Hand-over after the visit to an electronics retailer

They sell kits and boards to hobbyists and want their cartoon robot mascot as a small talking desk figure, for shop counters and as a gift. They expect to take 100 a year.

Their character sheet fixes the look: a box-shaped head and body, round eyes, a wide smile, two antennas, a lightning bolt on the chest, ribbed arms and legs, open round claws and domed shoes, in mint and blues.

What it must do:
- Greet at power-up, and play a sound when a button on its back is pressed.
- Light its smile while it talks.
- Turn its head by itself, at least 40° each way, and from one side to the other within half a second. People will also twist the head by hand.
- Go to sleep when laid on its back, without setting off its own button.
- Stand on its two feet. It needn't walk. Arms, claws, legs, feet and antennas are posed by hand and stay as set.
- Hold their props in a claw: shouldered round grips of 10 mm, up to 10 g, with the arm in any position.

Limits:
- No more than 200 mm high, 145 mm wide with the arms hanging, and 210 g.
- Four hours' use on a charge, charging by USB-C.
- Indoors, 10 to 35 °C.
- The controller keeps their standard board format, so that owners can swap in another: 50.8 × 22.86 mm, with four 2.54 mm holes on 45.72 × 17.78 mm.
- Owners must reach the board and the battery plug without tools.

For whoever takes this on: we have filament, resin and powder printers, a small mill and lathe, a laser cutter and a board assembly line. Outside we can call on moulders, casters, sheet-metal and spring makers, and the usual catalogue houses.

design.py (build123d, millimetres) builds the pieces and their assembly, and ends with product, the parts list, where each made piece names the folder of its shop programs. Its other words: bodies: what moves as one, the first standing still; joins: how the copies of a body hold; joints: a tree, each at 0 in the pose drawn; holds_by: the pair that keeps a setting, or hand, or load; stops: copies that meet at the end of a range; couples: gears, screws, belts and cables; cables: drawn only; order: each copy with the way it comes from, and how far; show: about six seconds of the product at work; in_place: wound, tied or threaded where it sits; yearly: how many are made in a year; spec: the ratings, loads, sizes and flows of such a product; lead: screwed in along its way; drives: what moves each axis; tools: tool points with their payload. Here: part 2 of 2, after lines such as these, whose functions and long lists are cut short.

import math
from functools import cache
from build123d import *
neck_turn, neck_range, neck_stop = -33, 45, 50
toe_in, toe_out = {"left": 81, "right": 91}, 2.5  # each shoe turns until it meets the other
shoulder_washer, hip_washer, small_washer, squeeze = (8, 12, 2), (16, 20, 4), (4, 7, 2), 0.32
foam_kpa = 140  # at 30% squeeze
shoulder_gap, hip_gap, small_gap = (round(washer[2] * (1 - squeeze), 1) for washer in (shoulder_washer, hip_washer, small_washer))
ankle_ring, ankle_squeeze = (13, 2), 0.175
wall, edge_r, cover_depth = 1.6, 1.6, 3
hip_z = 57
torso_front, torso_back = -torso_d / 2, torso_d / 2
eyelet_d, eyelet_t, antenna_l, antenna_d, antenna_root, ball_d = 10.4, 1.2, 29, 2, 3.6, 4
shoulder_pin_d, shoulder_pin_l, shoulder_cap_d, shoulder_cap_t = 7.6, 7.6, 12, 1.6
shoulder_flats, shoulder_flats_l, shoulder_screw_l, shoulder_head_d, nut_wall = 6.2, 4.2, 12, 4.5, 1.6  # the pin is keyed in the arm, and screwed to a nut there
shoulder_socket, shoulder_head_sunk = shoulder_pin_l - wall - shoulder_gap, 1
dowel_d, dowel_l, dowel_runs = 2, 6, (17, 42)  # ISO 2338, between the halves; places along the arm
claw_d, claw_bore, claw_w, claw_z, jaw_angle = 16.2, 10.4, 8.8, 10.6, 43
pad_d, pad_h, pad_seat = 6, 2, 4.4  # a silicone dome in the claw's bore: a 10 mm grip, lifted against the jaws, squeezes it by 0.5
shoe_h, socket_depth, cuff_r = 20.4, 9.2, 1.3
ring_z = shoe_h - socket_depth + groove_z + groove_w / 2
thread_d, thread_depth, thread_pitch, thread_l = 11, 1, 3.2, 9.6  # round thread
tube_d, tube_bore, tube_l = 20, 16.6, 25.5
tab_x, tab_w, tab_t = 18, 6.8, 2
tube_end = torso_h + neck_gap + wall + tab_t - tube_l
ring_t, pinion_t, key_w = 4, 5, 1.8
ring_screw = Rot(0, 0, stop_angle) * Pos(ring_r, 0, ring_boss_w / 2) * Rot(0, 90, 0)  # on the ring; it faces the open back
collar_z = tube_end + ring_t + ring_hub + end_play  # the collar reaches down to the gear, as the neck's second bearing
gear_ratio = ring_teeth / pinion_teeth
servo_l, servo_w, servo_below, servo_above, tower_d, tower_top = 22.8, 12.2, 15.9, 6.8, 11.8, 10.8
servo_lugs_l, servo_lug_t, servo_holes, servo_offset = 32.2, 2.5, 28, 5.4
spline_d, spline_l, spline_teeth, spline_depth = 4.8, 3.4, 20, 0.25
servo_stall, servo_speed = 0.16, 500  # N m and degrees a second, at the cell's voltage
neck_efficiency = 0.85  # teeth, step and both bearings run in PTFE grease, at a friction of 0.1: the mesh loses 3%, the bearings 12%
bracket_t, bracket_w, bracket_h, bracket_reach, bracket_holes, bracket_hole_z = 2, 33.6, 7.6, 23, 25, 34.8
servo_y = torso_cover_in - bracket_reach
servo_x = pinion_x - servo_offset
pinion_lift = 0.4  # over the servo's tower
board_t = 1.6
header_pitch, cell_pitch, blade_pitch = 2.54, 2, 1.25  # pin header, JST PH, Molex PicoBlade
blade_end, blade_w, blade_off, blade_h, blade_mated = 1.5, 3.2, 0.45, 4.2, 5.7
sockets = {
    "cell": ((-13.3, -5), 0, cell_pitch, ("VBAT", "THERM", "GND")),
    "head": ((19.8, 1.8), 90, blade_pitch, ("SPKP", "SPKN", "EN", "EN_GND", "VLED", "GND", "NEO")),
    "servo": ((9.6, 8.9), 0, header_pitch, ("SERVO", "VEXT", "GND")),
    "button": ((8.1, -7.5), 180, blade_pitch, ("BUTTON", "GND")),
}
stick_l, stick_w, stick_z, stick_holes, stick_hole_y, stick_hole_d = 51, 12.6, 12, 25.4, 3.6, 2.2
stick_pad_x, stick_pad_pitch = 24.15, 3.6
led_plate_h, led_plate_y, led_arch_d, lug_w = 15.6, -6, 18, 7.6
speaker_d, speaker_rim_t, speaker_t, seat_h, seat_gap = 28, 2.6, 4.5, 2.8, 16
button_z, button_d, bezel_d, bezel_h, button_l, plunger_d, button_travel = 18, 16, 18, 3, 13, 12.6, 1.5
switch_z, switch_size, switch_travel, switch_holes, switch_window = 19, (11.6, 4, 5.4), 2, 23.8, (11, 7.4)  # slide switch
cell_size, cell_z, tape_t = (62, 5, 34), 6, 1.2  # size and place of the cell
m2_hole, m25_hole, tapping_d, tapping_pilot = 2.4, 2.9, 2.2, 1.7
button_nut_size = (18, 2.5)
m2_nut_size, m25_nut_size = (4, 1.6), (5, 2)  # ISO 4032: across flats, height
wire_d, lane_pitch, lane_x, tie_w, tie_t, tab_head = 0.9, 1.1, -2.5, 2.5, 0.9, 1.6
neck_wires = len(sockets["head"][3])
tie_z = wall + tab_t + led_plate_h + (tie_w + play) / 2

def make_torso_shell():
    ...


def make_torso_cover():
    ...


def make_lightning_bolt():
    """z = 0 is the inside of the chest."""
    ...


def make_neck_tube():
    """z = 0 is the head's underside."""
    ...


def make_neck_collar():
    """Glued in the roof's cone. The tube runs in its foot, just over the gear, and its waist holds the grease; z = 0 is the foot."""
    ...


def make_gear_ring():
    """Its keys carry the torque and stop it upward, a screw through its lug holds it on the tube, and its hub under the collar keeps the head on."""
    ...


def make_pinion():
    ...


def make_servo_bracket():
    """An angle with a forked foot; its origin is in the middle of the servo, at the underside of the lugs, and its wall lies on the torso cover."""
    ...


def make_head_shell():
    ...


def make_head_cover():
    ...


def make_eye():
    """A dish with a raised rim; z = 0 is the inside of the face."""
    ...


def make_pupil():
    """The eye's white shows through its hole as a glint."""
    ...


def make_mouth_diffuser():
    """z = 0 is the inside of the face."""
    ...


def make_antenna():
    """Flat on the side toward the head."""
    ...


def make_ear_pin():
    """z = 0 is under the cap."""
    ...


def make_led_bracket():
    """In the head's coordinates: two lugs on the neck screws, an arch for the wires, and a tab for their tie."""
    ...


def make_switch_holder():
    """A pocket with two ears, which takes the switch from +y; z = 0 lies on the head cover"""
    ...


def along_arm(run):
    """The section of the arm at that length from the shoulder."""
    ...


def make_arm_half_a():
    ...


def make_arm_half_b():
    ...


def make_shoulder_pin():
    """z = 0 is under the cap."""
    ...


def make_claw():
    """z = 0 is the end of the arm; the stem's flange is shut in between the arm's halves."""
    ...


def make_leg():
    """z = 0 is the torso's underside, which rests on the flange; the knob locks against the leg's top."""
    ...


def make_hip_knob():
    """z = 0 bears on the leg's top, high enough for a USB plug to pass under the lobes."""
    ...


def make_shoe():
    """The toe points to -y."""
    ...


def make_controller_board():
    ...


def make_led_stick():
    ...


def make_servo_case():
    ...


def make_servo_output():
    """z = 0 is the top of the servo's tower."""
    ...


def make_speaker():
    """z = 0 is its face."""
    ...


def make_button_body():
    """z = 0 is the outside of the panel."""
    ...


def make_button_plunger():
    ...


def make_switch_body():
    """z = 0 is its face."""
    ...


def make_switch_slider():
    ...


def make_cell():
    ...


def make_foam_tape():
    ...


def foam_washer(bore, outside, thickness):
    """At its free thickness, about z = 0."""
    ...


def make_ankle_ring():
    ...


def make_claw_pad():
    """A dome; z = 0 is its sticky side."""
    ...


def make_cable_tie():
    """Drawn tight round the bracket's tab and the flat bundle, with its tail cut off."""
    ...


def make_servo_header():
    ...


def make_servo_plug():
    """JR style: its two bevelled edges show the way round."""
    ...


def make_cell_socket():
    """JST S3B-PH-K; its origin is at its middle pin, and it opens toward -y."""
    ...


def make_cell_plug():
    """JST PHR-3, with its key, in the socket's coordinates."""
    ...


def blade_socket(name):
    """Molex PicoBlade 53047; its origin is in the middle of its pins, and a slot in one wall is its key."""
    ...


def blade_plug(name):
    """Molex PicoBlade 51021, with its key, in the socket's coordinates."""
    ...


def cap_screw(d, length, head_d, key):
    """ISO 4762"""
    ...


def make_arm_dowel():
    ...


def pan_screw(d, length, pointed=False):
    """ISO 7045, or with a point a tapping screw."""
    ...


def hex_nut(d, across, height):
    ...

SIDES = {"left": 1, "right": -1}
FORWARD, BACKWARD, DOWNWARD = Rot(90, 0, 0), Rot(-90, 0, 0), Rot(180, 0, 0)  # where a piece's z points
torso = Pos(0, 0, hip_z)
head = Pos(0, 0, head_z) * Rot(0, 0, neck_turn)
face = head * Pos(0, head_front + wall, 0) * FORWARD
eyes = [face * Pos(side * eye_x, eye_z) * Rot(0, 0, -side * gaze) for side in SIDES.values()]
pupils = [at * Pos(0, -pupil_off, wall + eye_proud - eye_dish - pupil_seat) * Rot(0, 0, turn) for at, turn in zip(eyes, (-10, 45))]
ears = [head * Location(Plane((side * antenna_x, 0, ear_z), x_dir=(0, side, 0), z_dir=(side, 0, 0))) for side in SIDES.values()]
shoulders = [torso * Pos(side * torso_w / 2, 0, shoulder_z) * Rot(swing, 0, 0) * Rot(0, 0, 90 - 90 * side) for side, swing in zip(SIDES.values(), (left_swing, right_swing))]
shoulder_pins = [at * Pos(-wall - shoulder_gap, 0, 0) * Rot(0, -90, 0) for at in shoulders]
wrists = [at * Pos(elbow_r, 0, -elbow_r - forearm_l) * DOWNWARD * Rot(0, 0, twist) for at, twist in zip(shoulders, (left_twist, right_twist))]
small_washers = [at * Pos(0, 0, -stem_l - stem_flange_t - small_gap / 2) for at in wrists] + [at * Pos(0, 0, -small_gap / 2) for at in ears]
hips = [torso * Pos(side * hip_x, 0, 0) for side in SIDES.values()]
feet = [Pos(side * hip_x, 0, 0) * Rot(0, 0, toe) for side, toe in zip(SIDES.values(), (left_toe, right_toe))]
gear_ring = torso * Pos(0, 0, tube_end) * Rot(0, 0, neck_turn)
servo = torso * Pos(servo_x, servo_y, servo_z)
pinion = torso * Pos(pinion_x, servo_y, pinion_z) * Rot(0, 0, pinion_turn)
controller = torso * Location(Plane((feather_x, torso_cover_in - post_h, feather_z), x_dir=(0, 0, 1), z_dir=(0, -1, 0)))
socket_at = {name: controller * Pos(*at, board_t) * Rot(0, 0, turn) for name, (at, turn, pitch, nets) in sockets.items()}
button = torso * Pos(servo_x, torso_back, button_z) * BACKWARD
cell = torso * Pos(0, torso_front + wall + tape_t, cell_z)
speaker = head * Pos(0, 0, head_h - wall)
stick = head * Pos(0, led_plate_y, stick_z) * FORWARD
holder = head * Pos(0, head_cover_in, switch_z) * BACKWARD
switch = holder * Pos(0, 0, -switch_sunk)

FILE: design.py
def pin_x(name, net):
    """Where that net's pin lies along its socket."""
    at, turn, pitch, nets = sockets[name]
    return (nets.index(net) - (len(nets) - 1) / 2) * pitch


def pair(centre, spacing):
    return [centre * Pos(side * spacing / 2, 0, 0) for side in (1, -1)]


# Screws with nuts: where the head bears, and what lies between it and the nut
neck_bolts = [(at, wall + tab_t + bracket_t) for at in pair(head * DOWNWARD, 2 * tab_x)]
bracket_bolts = [(at, wall + bracket_t) for at in pair(torso * Pos(servo_x, torso_back, bracket_hole_z) * BACKWARD, bracket_holes)]
holder_bolts = [(at, wall + bracket_t) for at in pair(holder * Pos(0, 0, wall), switch_holes)]
stick_bolts = [(at, board_t + bracket_t) for at in pair(stick * Pos(0, stick_hole_y, board_t), stick_holes)]
shoulder_bolts = [(at * Pos(0, 0, -shoulder_head_sunk), shoulder_pin_l - shoulder_head_sunk + nut_wall) for at in shoulder_pins]
cover_bolts = bracket_bolts + holder_bolts

if __name__ == "__main__":
    eye, pupil, antenna, ear_pin, tape = make_eye(), make_pupil(), make_antenna(), make_ear_pin(), make_foam_tape()
    half_a, half_b, shoulder_pin, claw, claw_pad = make_arm_half_a(), make_arm_half_b(), make_shoulder_pin(), make_claw(), make_claw_pad()
    leg, knob, shoe = make_leg(), make_hip_knob(), make_shoe()
    arm_washer, leg_washer, washer, o_ring = foam_washer(*shoulder_washer), foam_washer(*hip_washer), foam_washer(*small_washer), make_ankle_ring()
    neck_screw, cover_screw, m2_screw, servo_screw = pan_screw(2.5, 8), pan_screw(2.5, 6), pan_screw(2, 6), pan_screw(tapping_d, 8, pointed=True)
    shoulder_screw, dowel = cap_screw(2.5, shoulder_screw_l, shoulder_head_d, key=2), make_arm_dowel()
    m25_nut, m2_nut = hex_nut(2.5, *m25_nut_size), hex_nut(2, *m2_nut_size)
    assembly = Compound(children=[
        torso * make_torso_shell(),  # Torso shell-1
        torso * make_torso_cover(),  # Torso cover-1
        torso * Pos(0, torso_front + wall, 0) * FORWARD * make_lightning_bolt(),  # Lightning bolt-1
        head * make_head_shell(),  # Head shell-1
        head * make_head_cover(),  # Head cover-1
        *[at * eye for at in eyes],  # Eye
        *[at * pupil for at in pupils],  # Pupil
        face * make_mouth_diffuser(),  # Mouth diffuser-1
        *[at * antenna for at in ears],  # Antenna
        *[at * Pos(0, 0, eyelet_t) * ear_pin for at in ears],  # Ear pin
        *[at * half_a for at in shoulders],  # Arm half A
        *[at * half_b for at in shoulders],  # Arm half B
        *[at * Pos(along_arm(run).origin) * FORWARD * Pos(0, 0, -dowel_l / 2) * dowel for at in shoulders for run in dowel_runs],  # Arm dowel
        *[at * shoulder_pin for at in shoulder_pins],  # Shoulder pin
        *[at * Pos(-wall - shoulder_gap / 2, 0, 0) * Rot(0, -90, 0) * arm_washer for at in shoulders],  # Shoulder washer
        *[at * claw for at in wrists],  # Claw
        *[at * Pos(0, 0, pad_seat) * claw_pad for at in wrists],  # Claw pad
        *[at * washer for at in small_washers],  # Small washer
        *[at * leg for at in hips],  # Leg
        *[at * Pos(0, 0, wall + hip_gap) * knob for at in hips],  # Hip knob
        *[at * Pos(0, 0, wall + hip_gap / 2) * leg_washer for at in hips],  # Hip washer
        *[at * Pos(0, 0, ring_z) * o_ring for at in feet],  # Ankle ring
        *[at * shoe for at in feet],  # Shoe
        head * make_neck_tube(),  # Neck tube-1
        torso * Pos(0, 0, collar_z) * make_neck_collar(),  # Neck collar-1
        gear_ring * make_gear_ring(),  # Gear ring-1
        gear_ring * ring_screw * servo_screw,  # Ring screw-1
        pinion * make_pinion(),  # Pinion-1
        servo * make_servo_bracket(),  # Servo bracket-1
        servo * make_servo_case(),  # Servo case-1
        pinion * Pos(0, 0, -pinion_lift) * make_servo_output(),  # Servo output-1
        *[at * servo_screw for at in pair(servo * Pos(0, 0, servo_lug_t), servo_holes)],  # Servo screw
        controller * make_controller_board(),  # Controller board-1
        socket_at["head"] * blade_socket("head"),  # Head socket-1
        socket_at["head"] * blade_plug("head"),  # Head plug-1
        socket_at["servo"] * make_servo_header(),  # Servo header-1
        socket_at["servo"] * Pos(0, 0, header_pitch) * make_servo_plug(),  # Servo plug-1
        socket_at["cell"] * make_cell_socket(),  # Cell socket-1
        socket_at["cell"] * make_cell_plug(),  # Cell plug-1
        socket_at["button"] * blade_socket("button"),  # Button socket-1
        socket_at["button"] * blade_plug("button"),  # Button plug-1
        cell * make_cell(),  # Cell-1
        *[at * tape for at in pair(cell * Pos(0, -tape_t, cell_size[2] / 2), 44)],  # Foam tape
        head * Pos(0, led_plate_y + (bracket_t + wire_d) / 2, tie_z) * make_cable_tie(),  # Cable tie-1
        button * make_button_body(),  # Button body-1
        button * make_button_plunger(),  # Button plunger-1
        button * Pos(0, 0, -wall) * DOWNWARD * Rot(0, 0, 30) * hex_nut(button_d, *button_nut_size),  # Button nut-1
        speaker * make_speaker(),  # Speaker-1
        head * make_led_bracket(),  # LED bracket-1
        stick * make_led_stick(),  # LED stick-1
        holder * DOWNWARD * make_switch_holder(),  # Switch holder-1
        switch * make_switch_body(),  # Switch body-1
        switch * Pos(-switch_travel / 2, 0, 0) * make_switch_slider(),  # Switch slider-1
        *[at * neck_screw for at, grip in neck_bolts],  # Neck screw
        *[at * cover_screw for at, grip in cover_bolts],  # Cover screw
        *[at * shoulder_screw for at, grip in shoulder_bolts],  # Shoulder screw
        *[at * Pos(0, 0, -grip) * DOWNWARD * m25_nut for at, grip in cover_bolts + neck_bolts + shoulder_bolts],  # M2.5 nut
        *[at * m2_screw for at, grip in [*stick_bolts, (pinion * Pos(0, 0, pinion_t), 0)]],  # M2 screw
        *[at * Pos(0, 0, -grip) * DOWNWARD * m2_nut for at, grip in stick_bolts],  # M2 nut
    ])


# ---------------------------------------------------------------- the product

MINT, BLUE, NAVY = "#7fdcc4 plastic", "#1c96c4 plastic", "#16259c plastic"
SERVO = "9 g micro servo with potentiometer, 3 to 6 V, 0.16 N m, 270 degrees"  # the neck takes 180 of them, and 200 from stop to stop
FOAM = "microcellular polyurethane foam washer {} x {} x {}, {} kPa at 30% squeeze"
BUTTON = "16 mm momentary panel push button, 30 V 0.5 A, operating force 3 N"  # lying on its back, the robot presses it with 1.3 N
SWITCH = "SPDT slide switch 11.6 x 4, 30 V 0.2 A"


def point(at, x=0, y=0, z=0):
    """A point of a placed piece, in the product's frame."""
    return [round(v, 3) for v in (at * Pos(x, y, z)).position]


def way(at, x=0, y=0, z=0):
    """A direction or a move of a placed piece, in the product's frame."""
    return [round(v, 5) for v in (at * Pos(x, y, z)).position - at.position]


def printed(name, finish, material="PLA"):
    return {name: {"folder": name.lower().replace(" ", "_"), "material": material, "finish": finish}}


def bought(name, what, material, finish, grams, **more):
    return {name: {"bought": what, "material": material, "finish": finish, "grams": grams, **more}}


def hinge(name, on, moves, at, axis, **more):
    return {"name": name, "type": "hinge", "on": on, "moves": moves, "at": point(at), "axis": way(at, *axis), **more}


def put(what, at, *moves):
    """A step of assembly; the moves lead from the piece's place outward, in the frame of at."""
    return {"put": what if isinstance(what, list) else [what], "path": [way(at, *move) for move in moves]}


def copies(name, *numbers):
    return [f"{name}-{k}" for k in numbers]


def bolted(screws, nuts, bolts, *way_out):
    """The steps for a pair of nuts and their screws."""
    at = bolts[0][0]
    return [put(nuts, at, (0, 0, -5), *way_out), put(screws, at, (0, 0, 10))]


def station(body, at, place, direction):
    return [body, point(at, *place), way(at, *direction)]


def in_torso(place, direction):
    return station("torso", torso, place, direction)


def in_head(place, direction):
    return station("head", head, place, direction)


def wire(colour, *stations):
    return {"d": wire_d, "finish": f"{colour} rubber", "through": list(stations)}


UP, DOWN, FRONT, BACK, LEFT, RIGHT = (0, 0, 1), (0, 0, -1), (0, -1, 0), (0, 1, 0), (1, 0, 0), (-1, 0, 0)
lanes = {net: lane_pitch * (k - (neck_wires - 1) / 2) for k, net in enumerate(sockets["head"][3])}
loop_z, loop_r, rise_x, floor_run = 17, 6, -8, 10  # the neck's wires hang in a loop, so that the cover can be taken off and turned over


def at_plug(name, net, y, z, direction):
    """Where that net's wire leaves its plug."""
    return station("torso", socket_at[name], (pin_x(name, net), y, z), direction)


def up_the_neck(net):
    """Out of the head's plug, round the loop, up the tube and through the tie."""
    start = at_plug("head", net, 0, blade_mated, UP)
    x, y, z = start[1][0], -lanes[net], start[1][2] - hip_z
    loop = [in_torso((x, y, z - loop_r), DOWN), in_torso((x, y, loop_z + loop_r), DOWN), in_torso(((x + rise_x) / 2, y, loop_z), LEFT), in_torso((rise_x, y, loop_z + loop_r), UP), in_torso((rise_x, y, 32), UP)]
    tied = [in_head((lanes[net], led_plate_y + bracket_t + wire_d / 2, tie_z + rise), UP) for rise in (-3, 3)]
    return [start, *loop, in_torso((lane_x, y, tube_end + 1), UP), in_head((lanes[net], 0, 4), UP), *tied]


def led_wire(colour, net, pad):
    z, reach = stick_z + pad * stick_pad_pitch, 2 - 2 * pad
    return wire(colour, *up_the_neck(net), in_head((13, -1 + reach / 2, 30 + pad * lane_pitch), LEFT), in_head((stick_pad_x, reach, z + 6), DOWN), in_head((stick_pad_x, led_plate_y, z), FRONT))


def speaker_wire(colour, net, x):
    return wire(colour, *up_the_neck(net), in_head((x - 1, 4, 35), (0, 1, 1)), station("head", speaker, (x, 10.5, -speaker_rim_t - 0.6), UP))


def switch_wire(colour, net, pin):
    """To the middle pin and the one away from the slider: the contact is open, and the robot on."""
    tag = station("head", switch, (pin * 2.54, 0, -switch_size[2] - 4), UP)
    slack = [in_head((-10, -5.5 - pin, 35), RIGHT), in_head((-20 - pin, -1, 27), DOWN), in_head((-10, 4.5 - pin, switch_z - 1.5 * pin), LEFT)]
    return wire(colour, *up_the_neck(net), *slack, tag)


def button_wire(colour, net, side):
    start = at_plug("button", net, 0, blade_mated, UP)
    y, x, z = 5.2 + 0.55 * side, servo_x + 3 * side, floor_run - 0.6 * side
    tag = station("torso", button, (3 * side, 1.4, -button_l - 3), (0, -1, 0))
    return wire(colour, start, in_torso((start[1][0], y, 33), DOWN), in_torso((start[1][0], y, 16), DOWN), in_torso((-6, y, z), LEFT), in_torso((x - 6, y, z), LEFT), tag)


def servo_wire(colour, net):
    end = at_plug("servo", net, 0, header_pitch + 14, DOWN)
    k = -pin_x("servo", net) / header_pitch
    y, x = servo_y + k, end[1][0]
    out = station("torso", servo, (servo_l / 2, k, 4 - servo_below), LEFT)
    return wire(colour, out, in_torso((29.5, y, floor_run + 5), DOWN), in_torso((24, y, floor_run), RIGHT), in_torso((-16, y - 2, floor_run), RIGHT), in_torso((x, y - 5, 26), UP), end)


def cell_wire(colour, net):
    """120 long: it lies folded behind the cell, so that the cover can be taken off and turned over."""
    end, side = at_plug("cell", net, -8.1, 2.3, BACK), pin_x("cell", net)
    x, y, z = -22 + side / 2, -10.5 + 0.6 * side, end[1][2] - hip_z
    out = station("torso", cell, (x, cell_size[1] / 2, cell_size[2]), UP)
    fold = [in_torso((x, y, 17), DOWN), in_torso((-17.5, y, 12.5), LEFT), in_torso((-13, y, 17), UP), in_torso((-13, y, 32), UP), in_torso((-8.5, y, 36.5), LEFT), in_torso((-4, y, 32), DOWN), in_torso((-4, y, z + 6), DOWN)]
    return wire(colour, out, in_torso((x, (out[1][1] + y) / 2, 43.4), BACK), in_torso((x, y, 40), DOWN), *fold, in_torso((-3, -5, z), BACK), in_torso((-1.5, 8, z), BACK), end)


numbered_sides = list(enumerate(SIDES, 1))

product = {
    "name": "Talking desk robot",
    "yearly": 100,
    "pieces": {
        **printed("Torso shell", MINT), **printed("Torso cover", MINT), **printed("Lightning bolt", BLUE),
        **printed("Head shell", MINT), **printed("Head cover", MINT),
        **printed("Eye", "white plastic"), **printed("Pupil", "black plastic"), **printed("Mouth diffuser", "translucent white plastic"),
        **printed("Antenna", NAVY), **printed("Ear pin", BLUE),
        **printed("Arm half A", MINT), **printed("Arm half B", MINT), **printed("Shoulder pin", BLUE), **printed("Claw", BLUE),
        **printed("Leg", MINT), **printed("Hip knob", BLUE), **printed("Shoe", BLUE),
        **printed("Neck tube", NAVY), **printed("Neck collar", NAVY), **printed("Gear ring", MINT), **printed("Pinion", NAVY),
        **printed("Servo bracket", NAVY), **printed("LED bracket", NAVY, "PETG"), **printed("Switch holder", NAVY),
        # Both boards are black by their solder mask
        "Controller board": {"folder": "controller_board", "material": "FR4", "finish": "black plastic"},
        "LED stick": {"folder": "led_stick", "material": "FR4", "finish": "black plastic"},
        **bought("Servo case", SERVO, "ABS", "#2446c8 plastic", 8.7),
        **bought("Servo output", SERVO, "acetal (POM)", "white plastic", 0.3, threads=[{"male": False, "d": 2, "pitch": 0.4, "from": [0, 0, spline_l], "to": [0, 0, spline_l - 4.5]}]),
        **bought("Speaker", "speaker 28 mm, 8 ohm 1 W", "steel DC01", "zinc steel", 6),
        **bought("Cell", "lithium-polymer battery 3.7 V 1.2 Ah, 62 x 34 x 5, with protection board and thermistor", "aluminium 3003-H14", "aluminium", 23),
        **bought("Foam tape", "double-sided foam tape 12 x 25 x 1.2", "foam", "white foam", 0.1),
        **bought("Cable tie", "cable tie 2.5 x 100", "PA6", "black plastic", 0.1),
        **bought("Button body", BUTTON, "PA6", "black plastic", 3.5, threads=[{"male": True, "d": button_d, "pitch": 1, "from": [0, 0, 0], "to": [0, 0, -8]}]),
        **bought("Button plunger", BUTTON, "ABS", BLUE, 0.8),
        **bought("Button nut", "panel nut M16 x 1, 18 across flats", "brass C360", "nickel", 1.7, threads=[{"male": False, "d": button_d, "pitch": 1, "from": [0, 0, 0], "to": [0, 0, button_nut_size[1]]}]),
        **bought("Switch body", SWITCH, "steel DC01", "nickel", 0.6),
        **bought("Switch slider", SWITCH, "acetal (POM)", "black plastic", 0.05),
        **bought("Head socket", "Molex PicoBlade socket 53047-0710, 7 ways, 1 A", "PA6", "white plastic", 0.2),
        **bought("Head plug", "Molex PicoBlade plug 51021-0700, 7 ways", "PA6", "white plastic", 0.1),
        **bought("Servo header", "pin header 1 x 3, 2.54 pitch, 3 A", "PBT-GF30", "black plastic", 0.2),
        **bought("Servo plug", "JR servo plug, 3 ways", "PA6", "black plastic", 0.4),
        **bought("Cell socket", "JST PH socket S3B-PH-K, 2 A", "PA6", "white plastic", 0.2),
        **bought("Cell plug", "JST PH plug PHR-3", "PA6", "white plastic", 0.15),
        **bought("Button socket", "Molex PicoBlade socket 53047-0210, 2 ways, 1 A", "PA6", "white plastic", 0.07),
        **bought("Button plug", "Molex PicoBlade plug 51021-0200, 2 ways", "PA6", "white plastic", 0.04),
        **bought("Shoulder washer", FOAM.format(*shoulder_washer, foam_kpa), "foam", "black foam", 0.04),
        **bought("Hip washer", FOAM.format(*hip_washer, foam_kpa), "foam", "black foam", 0.15),
        **bought("Small washer", FOAM.format(*small_washer, foam_kpa), "foam", "black foam", 0.02),
        **bought("Claw pad", f"self-adhesive silicone dome {pad_d} x {pad_h}, 50 Shore A", "silicone", "white rubber", 0.04),
        "Ankle ring": {"bought": "ORING {}x{}".format(*ankle_ring), "material": "silicone"},  # 50 Shore A
        "Neck screw": {"bought": "ISO7045 M2.5x8", "finish": "blackened steel"},
        "Cover screw": {"bought": "ISO7045 M2.5x6", "finish": "blackened steel"},
        "M2.5 nut": {"bought": "ISO4032 M2.5"},
        "M2 screw": {"bought": "ISO7045 M2x6"},
        "M2 nut": {"bought": "ISO4032 M2"},
        "Servo screw": {"bought": "TAPPING 2.2x8"},
        "Ring screw": {"bought": "TAPPING 2.2x8"},
        "Shoulder screw": {"bought": f"ISO4762 M2.5x{shoulder_screw_l}"},  # a ball-ended driver reaches it through the open back
        "Arm dowel": {"bought": f"ISO2338 {dowel_d}x{dowel_l}"},
    },
    "bodies": {
        "torso": ["Torso shell-1"],
        "head": ["Head shell-1", "Head cover-1", "Mouth diffuser-1", "Neck tube-1", "Gear ring-1", "Ring screw-1", "Cable tie-1", "Speaker-1", "LED bracket-1", "LED stick-1", "Switch holder-1", "Switch body-1",
                 *[f"{name}-{k}" for name in ("Eye", "Pupil", "Ear pin") for k in (1, 2)],
                 *copies("Small washer", 3, 4), *copies("Neck screw", 1, 2), *copies("Cover screw", 3, 4), *copies("M2.5 nut", 3, 4, 5, 6), *copies("M2 screw", 1, 2), *copies("M2 nut", 1, 2)],
        "pinion": ["Servo output-1", "Pinion-1", "M2 screw-3"],
        **{f"{side} arm": [f"Arm half A-{k}", f"Arm half B-{k}", f"Shoulder pin-{k}", f"Shoulder washer-{k}", f"Small washer-{k}", f"Shoulder screw-{k}", f"M2.5 nut-{k + 6}", *copies("Arm dowel", 2 * k - 1, 2 * k)] for k, side in numbered_sides},
        **{f"{side} claw": [f"Claw-{k}", f"Claw pad-{k}"] for k, side in numbered_sides},
        **{f"{side} leg": [f"Leg-{k}", f"Hip knob-{k}", f"Hip washer-{k}", f"Ankle ring-{k}"] for k, side in numbered_sides},
        **{f"{side} shoe": [f"Shoe-{k}"] for k, side in numbered_sides},
        **{f"{side} antenna": [f"Antenna-{k}"] for k, side in numbered_sides},
        "plunger": ["Button plunger-1"],
        "slider": ["Switch slider-1"],
    },
    "joins": [
        ["Torso cover-1", "Torso shell-1", "snap"], ["Head cover-1", "Head shell-1", "snap"], ["Controller board-1", "Torso cover-1", "snap"],
        ["Lightning bolt-1", "Torso shell-1", "glue"], ["Mouth diffuser-1", "Head shell-1", "glue"], ["Speaker-1", "Head shell-1", "glue"],
        ["Neck collar-1", "Torso shell-1", "glue"], ["Cable tie-1", "LED bracket-1", "tie"], ["Pinion-1", "Servo output-1", "press"],
        *[[f"{name}-1", "Controller board-1", "solder"] for name in ("Head socket", "Servo header", "Cell socket", "Button socket")],
        ["Servo plug-1", "Servo header-1", "press"], *[[f"{name} plug-1", f"{name} socket-1", "press"] for name in ("Cell", "Head", "Button")],
        *[join for k in (1, 2) for join in (
            [f"Eye-{k}", "Head shell-1", "glue"], [f"Pupil-{k}", f"Eye-{k}", "glue"], [f"Ear pin-{k}", "Head shell-1", "glue"], [f"Ankle ring-{k}", f"Shoe-{k}", "snap"],
            [f"Claw pad-{k}", f"Claw-{k}", "glue"], [f"Arm half A-{k}", f"Arm half B-{k}", "glue"], *[[copy, f"Arm half A-{k}", "glue"] for copy in copies("Arm dowel", 2 * k - 1, 2 * k)],
            [f"Foam tape-{k}", "Torso shell-1", "glue"], [f"Foam tape-{k}", "Cell-1", "glue"])],
    ],
    "joints": [
        hinge("neck", "torso", "head", head, UP, range=[-neck_range - neck_turn, neck_range - neck_turn]),
        hinge("servo shaft", "torso", "pinion", pinion, UP),
        *[joint for k, side in numbered_sides for joint in (
            hinge(f"{side} shoulder", "torso", f"{side} arm", shoulders[k - 1], (SIDES[side], 0, 0), holds_by=[f"Shoulder washer-{k}", "Torso shell-1"]),
            hinge(f"{side} wrist", f"{side} arm", f"{side} claw", wrists[k - 1], UP, holds_by=[f"Small washer-{k}", f"Claw-{k}"]),
            hinge(f"{side} hip", "torso", f"{side} leg", hips[k - 1], (0, 0, SIDES[side]), range=[-toe_in[side], toe_out], holds_by=[f"Hip washer-{k}", "Torso shell-1"]),
            hinge(f"{side} ankle", f"{side} leg", f"{side} shoe", feet[k - 1] * Pos(0, 0, shoe_h - socket_depth / 2), (0, 0, SIDES[side]), range=[-toe_in[side], toe_out], holds_by=[f"Ankle ring-{k}", f"Shoe-{k}"]),
            hinge(f"{side} antenna", "head", f"{side} antenna", ears[k - 1], UP, holds_by=[f"Small washer-{k + 2}", f"Antenna-{k}"]))],
        {"name": "button", "type": "slide", "on": "torso", "moves": "plunger", "at": point(button), "axis": way(button, *DOWN), "range": [0, button_travel]},
        {"name": "power switch", "type": "slide", "on": "head", "moves": "slider", "at": point(switch), "axis": way(switch, *LEFT), "range": [0, switch_travel], "holds_by": ["Switch slider-1", "Switch body-1"]},
    ],
    "stops": [
        *[{"joint": "neck", "at": side * neck_stop - neck_turn, "between": ["Gear ring-1", "Neck collar-1"]} for side in SIDES.values()],
        *[{"joint": f"{side} {joint}", "at": end, "between": ["Shoe-1", "Shoe-2"]} for side in SIDES for joint in ("hip", "ankle") for end in (-toe_in[side], toe_out)],
    ],
    "couples": [{"follows": "servo shaft", "drive": "neck", "ratio": -gear_ratio, "between": ["Pinion-1", "Gear ring-1"]}],
    "drives": [{"joint": "neck", "by": ["Servo case-1", "Servo output-1"], "rated": round(servo_stall * gear_ratio * neck_efficiency / 3, 2), "peak": round(servo_stall * gear_ratio * neck_efficiency, 2), "speed": servo_speed / gear_ratio}],
    "tools": [{"on": f"Claw-{k}", "at": point(wrists[k - 1], x=claw_bore / 2, z=claw_z), "payload_kg": 0.01} for k in (1, 2)],
    # Rails: VBAT, 3.7 V from the cell, 1.1 A at peak; VBUS, 5 V from USB-C through a resettable 0.5 A fuse, charges it at 0.2 A; VSYS is the higher of the two.
    #   The cell's own board cuts off on overcharge, deep discharge and short circuit; the charger reads its thermistor, and stops outside its rated range.
    #   +3V3, 0.1 A from a regulator on VSYS: processor, flash, accelerometer. VEXT, VSYS through a 4 A MOSFET with a soft start, 1 A at peak: servo, LEDs, amplifier.
    # Servo (0.6 A at stall; its potentiometer is inside): three wires to the header, pulses from GPIO20; the supply is the middle pin, so a plug turned round does no harm.
    # LED stick (0.13 A in full white): head plug 5 to 7, from VEXT through a resettable 0.2 A fuse, data from GPIO21 through a level shifter.
    # Speaker (0.3 A): head plug 1 and 2, from the amplifier.
    # Slide switch: head plug 3 and 4; it grounds the regulator's enable pin, so that +3V3 and with it VEXT fall. Button: its own plug, to GPIO19.
    "cables": [
        cell_wire("red", "VBAT"), cell_wire("white", "THERM"), cell_wire("black", "GND"),
        servo_wire("brown", "GND"), servo_wire("red", "VEXT"), servo_wire("orange", "SERVO"),
        led_wire("white", "NEO", -1), led_wire("black", "GND", 0), led_wire("red", "VLED", 1),
        speaker_wire("red", "SPKP", -2.5), speaker_wire("black", "SPKN", 2.5),
        switch_wire("grey", "EN", 0), switch_wire("black", "EN_GND", 1),
        button_wire("blue", "BUTTON", -1), button_wire("black", "GND", 1),
    ],
    "order": [
        {"put": ["Torso shell-1"]},
        put("Lightning bolt-1", torso, (0, 50, 0)),
        put(copies("Foam tape", 1, 2), torso, (0, 50, 0)),
        put("Cell-1", torso, (0, 50, 0)),
        *[step for k, side in numbered_sides for step in (
            put(f"Leg-{k}", torso, (0, 0, -10)),
            put(f"Hip washer-{k}", torso, (0, 0, 6), (0, 40, 0)),
            {**put(f"Hip knob-{k}", torso, (0, 0, thread_l + 3), (0, 40, 0)), "lead": thread_pitch, "at": point(hips[k - 1])},
            put(f"Ankle ring-{k}", torso, (0, 0, -10)),
            put(f"Shoe-{k}", torso, (0, 0, -25)),
            {"group": f"{side} claw", "steps": [{"put": [f"Claw-{k}"]}, put(f"Claw pad-{k}", wrists[k - 1], (0, 0, 3), (0, 20, 0))]},
            {"group": f"{side} arm", "steps": [{"put": [f"Arm half A-{k}"]}, *[put(what, shoulders[k - 1], (0, 20, 0)) for what in (copies("Arm dowel", 2 * k - 1, 2 * k), f"M2.5 nut-{k + 6}", f"@{side} claw", f"Small washer-{k}", f"Arm half B-{k}")]]},
            {"group": f"{side} shoulder pin", "steps": [{"put": [f"Shoulder pin-{k}"]}, put(f"Shoulder washer-{k}", shoulders[k - 1], (10, 0, 0))]},
            put(f"@{side} shoulder pin", torso, (-SIDES[side] * 12, 0, 0), (0, 40, 0)),
            put(f"@{side} arm", torso, (SIDES[side] * 20, 0, 0)),
            put(f"Shoulder screw-{k}", torso, (-SIDES[side] * 18, 0, 0), (0, 40, 0)))],
        put("Neck collar-1", torso, (0, 0, -5), (0, 45, 0)),
        *[{"group": f"{side} eye", "steps": [{"put": [f"Eye-{k}"]}, put(f"Pupil-{k}", face, (0, 0, 10))]} for k, side in numbered_sides],
        {"group": "mouth light", "steps": [{"put": ["LED bracket-1"]}, put("LED stick-1", stick, (0, 0, 10)), *bolted(copies("M2 screw", 1, 2), copies("M2 nut", 1, 2), stick_bolts)]},
        {"group": "head cover", "steps": [{"put": ["Switch holder-1"]}, put(["Switch body-1", "Switch slider-1"], switch, (0, -15, 0)), put("Head cover-1", switch, (0, 0, 15)), *bolted(copies("Cover screw", 3, 4), copies("M2.5 nut", 3, 4), holder_bolts)]},
        {"group": "head", "steps": [
            {"put": ["Head shell-1"]},
            *[put(copy, head, (0, 45, 0)) for copy in ("@left eye", "@right eye", "Mouth diffuser-1")],
            put("Speaker-1", head, (0, 0, -5), (0, 45, 0)),
            *[put(copy, ears[k - 1], (0, 0, 12)) for k in (1, 2) for copy in (f"Small washer-{k + 2}", f"Antenna-{k}", f"Ear pin-{k}")],
            put("Neck tube-1", head, (0, 0, tube_l), (0, 45, 0)),
            put("@mouth light", head, (0, 0, 2), (0, 45, 0)),
            *bolted(copies("Neck screw", 1, 2), copies("M2.5 nut", 5, 6), neck_bolts, (0, -30, 0)),
            {"put": ["Cable tie-1"], "in_place": "tied"},
            put("@head cover", head, (0, 20, 0))]},
        put("@head", torso, (0, 0, 35)),
        put("Gear ring-1", torso, (0, 0, -9), (0, 45, 0)),
        put("Ring screw-1", gear_ring * ring_screw, (0, 0, 25)),
        {"group": "drive", "steps": [
            {"put": ["Servo bracket-1"]},
            put(["Servo case-1", "Servo output-1"], torso, (0, 0, 25)),
            put(copies("Servo screw", 1, 2), torso, (0, 0, 12)),
            put("Pinion-1", torso, (0, 0, 10)),  # with the servo centred, and the mark pointing along it; the program trims the rest
            put("M2 screw-3", torso, (0, 0, 10))]},
        {"group": "controller", "steps": [{"put": ["Controller board-1"]}, put(["Head socket-1", "Servo header-1", "Cell socket-1", "Button socket-1"], controller, (0, 0, 10))]},
        {"group": "torso cover", "steps": [
            {"put": ["Torso cover-1"]},
            put(["Button body-1", "Button plunger-1"], button, (0, 0, 25)),
            put("Button nut-1", button, (0, 0, -20)),
            put("@drive", torso, (0, -30, 0)),
            *bolted(copies("Cover screw", 1, 2), copies("M2.5 nut", 1, 2), bracket_bolts),
            put("@controller", controller, (0, 0, 45)),
            # The plugs go in last, with the cover lying beside the torso on its wires
            put(["Servo plug-1", "Head plug-1", "Button plug-1"], controller, (0, 0, 35)),
            put("Cell plug-1", controller, (0, -7, 0), (0, 0, 10), (-25, 0, 0))]},
        # Timing: centre the servo and turn the head to its left stop; as the cover closes, the pinion rolls the head to straight ahead
        put("@torso cover", torso, (0, 45, 0)),
    ],
    "show": [
        {"move": {"button": button_travel}, "seconds": 0.3},
        {"light": True, "seconds": 0.3},
        {"move": {"button": 0, "neck": neck_range - neck_turn, "left shoulder": -70, "left wrist": 90, "left antenna": 30, "right antenna": -30}, "seconds": 1.4},
        {"move": {"neck": -neck_range - neck_turn, "right shoulder": 50, "right wrist": 90, "left ankle": -15, "right hip": -15}, "seconds": 1.4},
        {"move": {"neck": -neck_turn, "right shoulder": 0, "left shoulder": -160, "left hip": -5, "right ankle": -5}, "seconds": 1.3},
        {"move": {f"{side} {joint}": 0 for side in SIDES for joint in ("shoulder", "wrist", "hip", "ankle", "antenna")} | {"neck": 0}, "seconds": 1.3},
    ],
    "spec": {"grams": 185, "volts": 3.7, "watts": 0.9, "run_hours": 4},
}
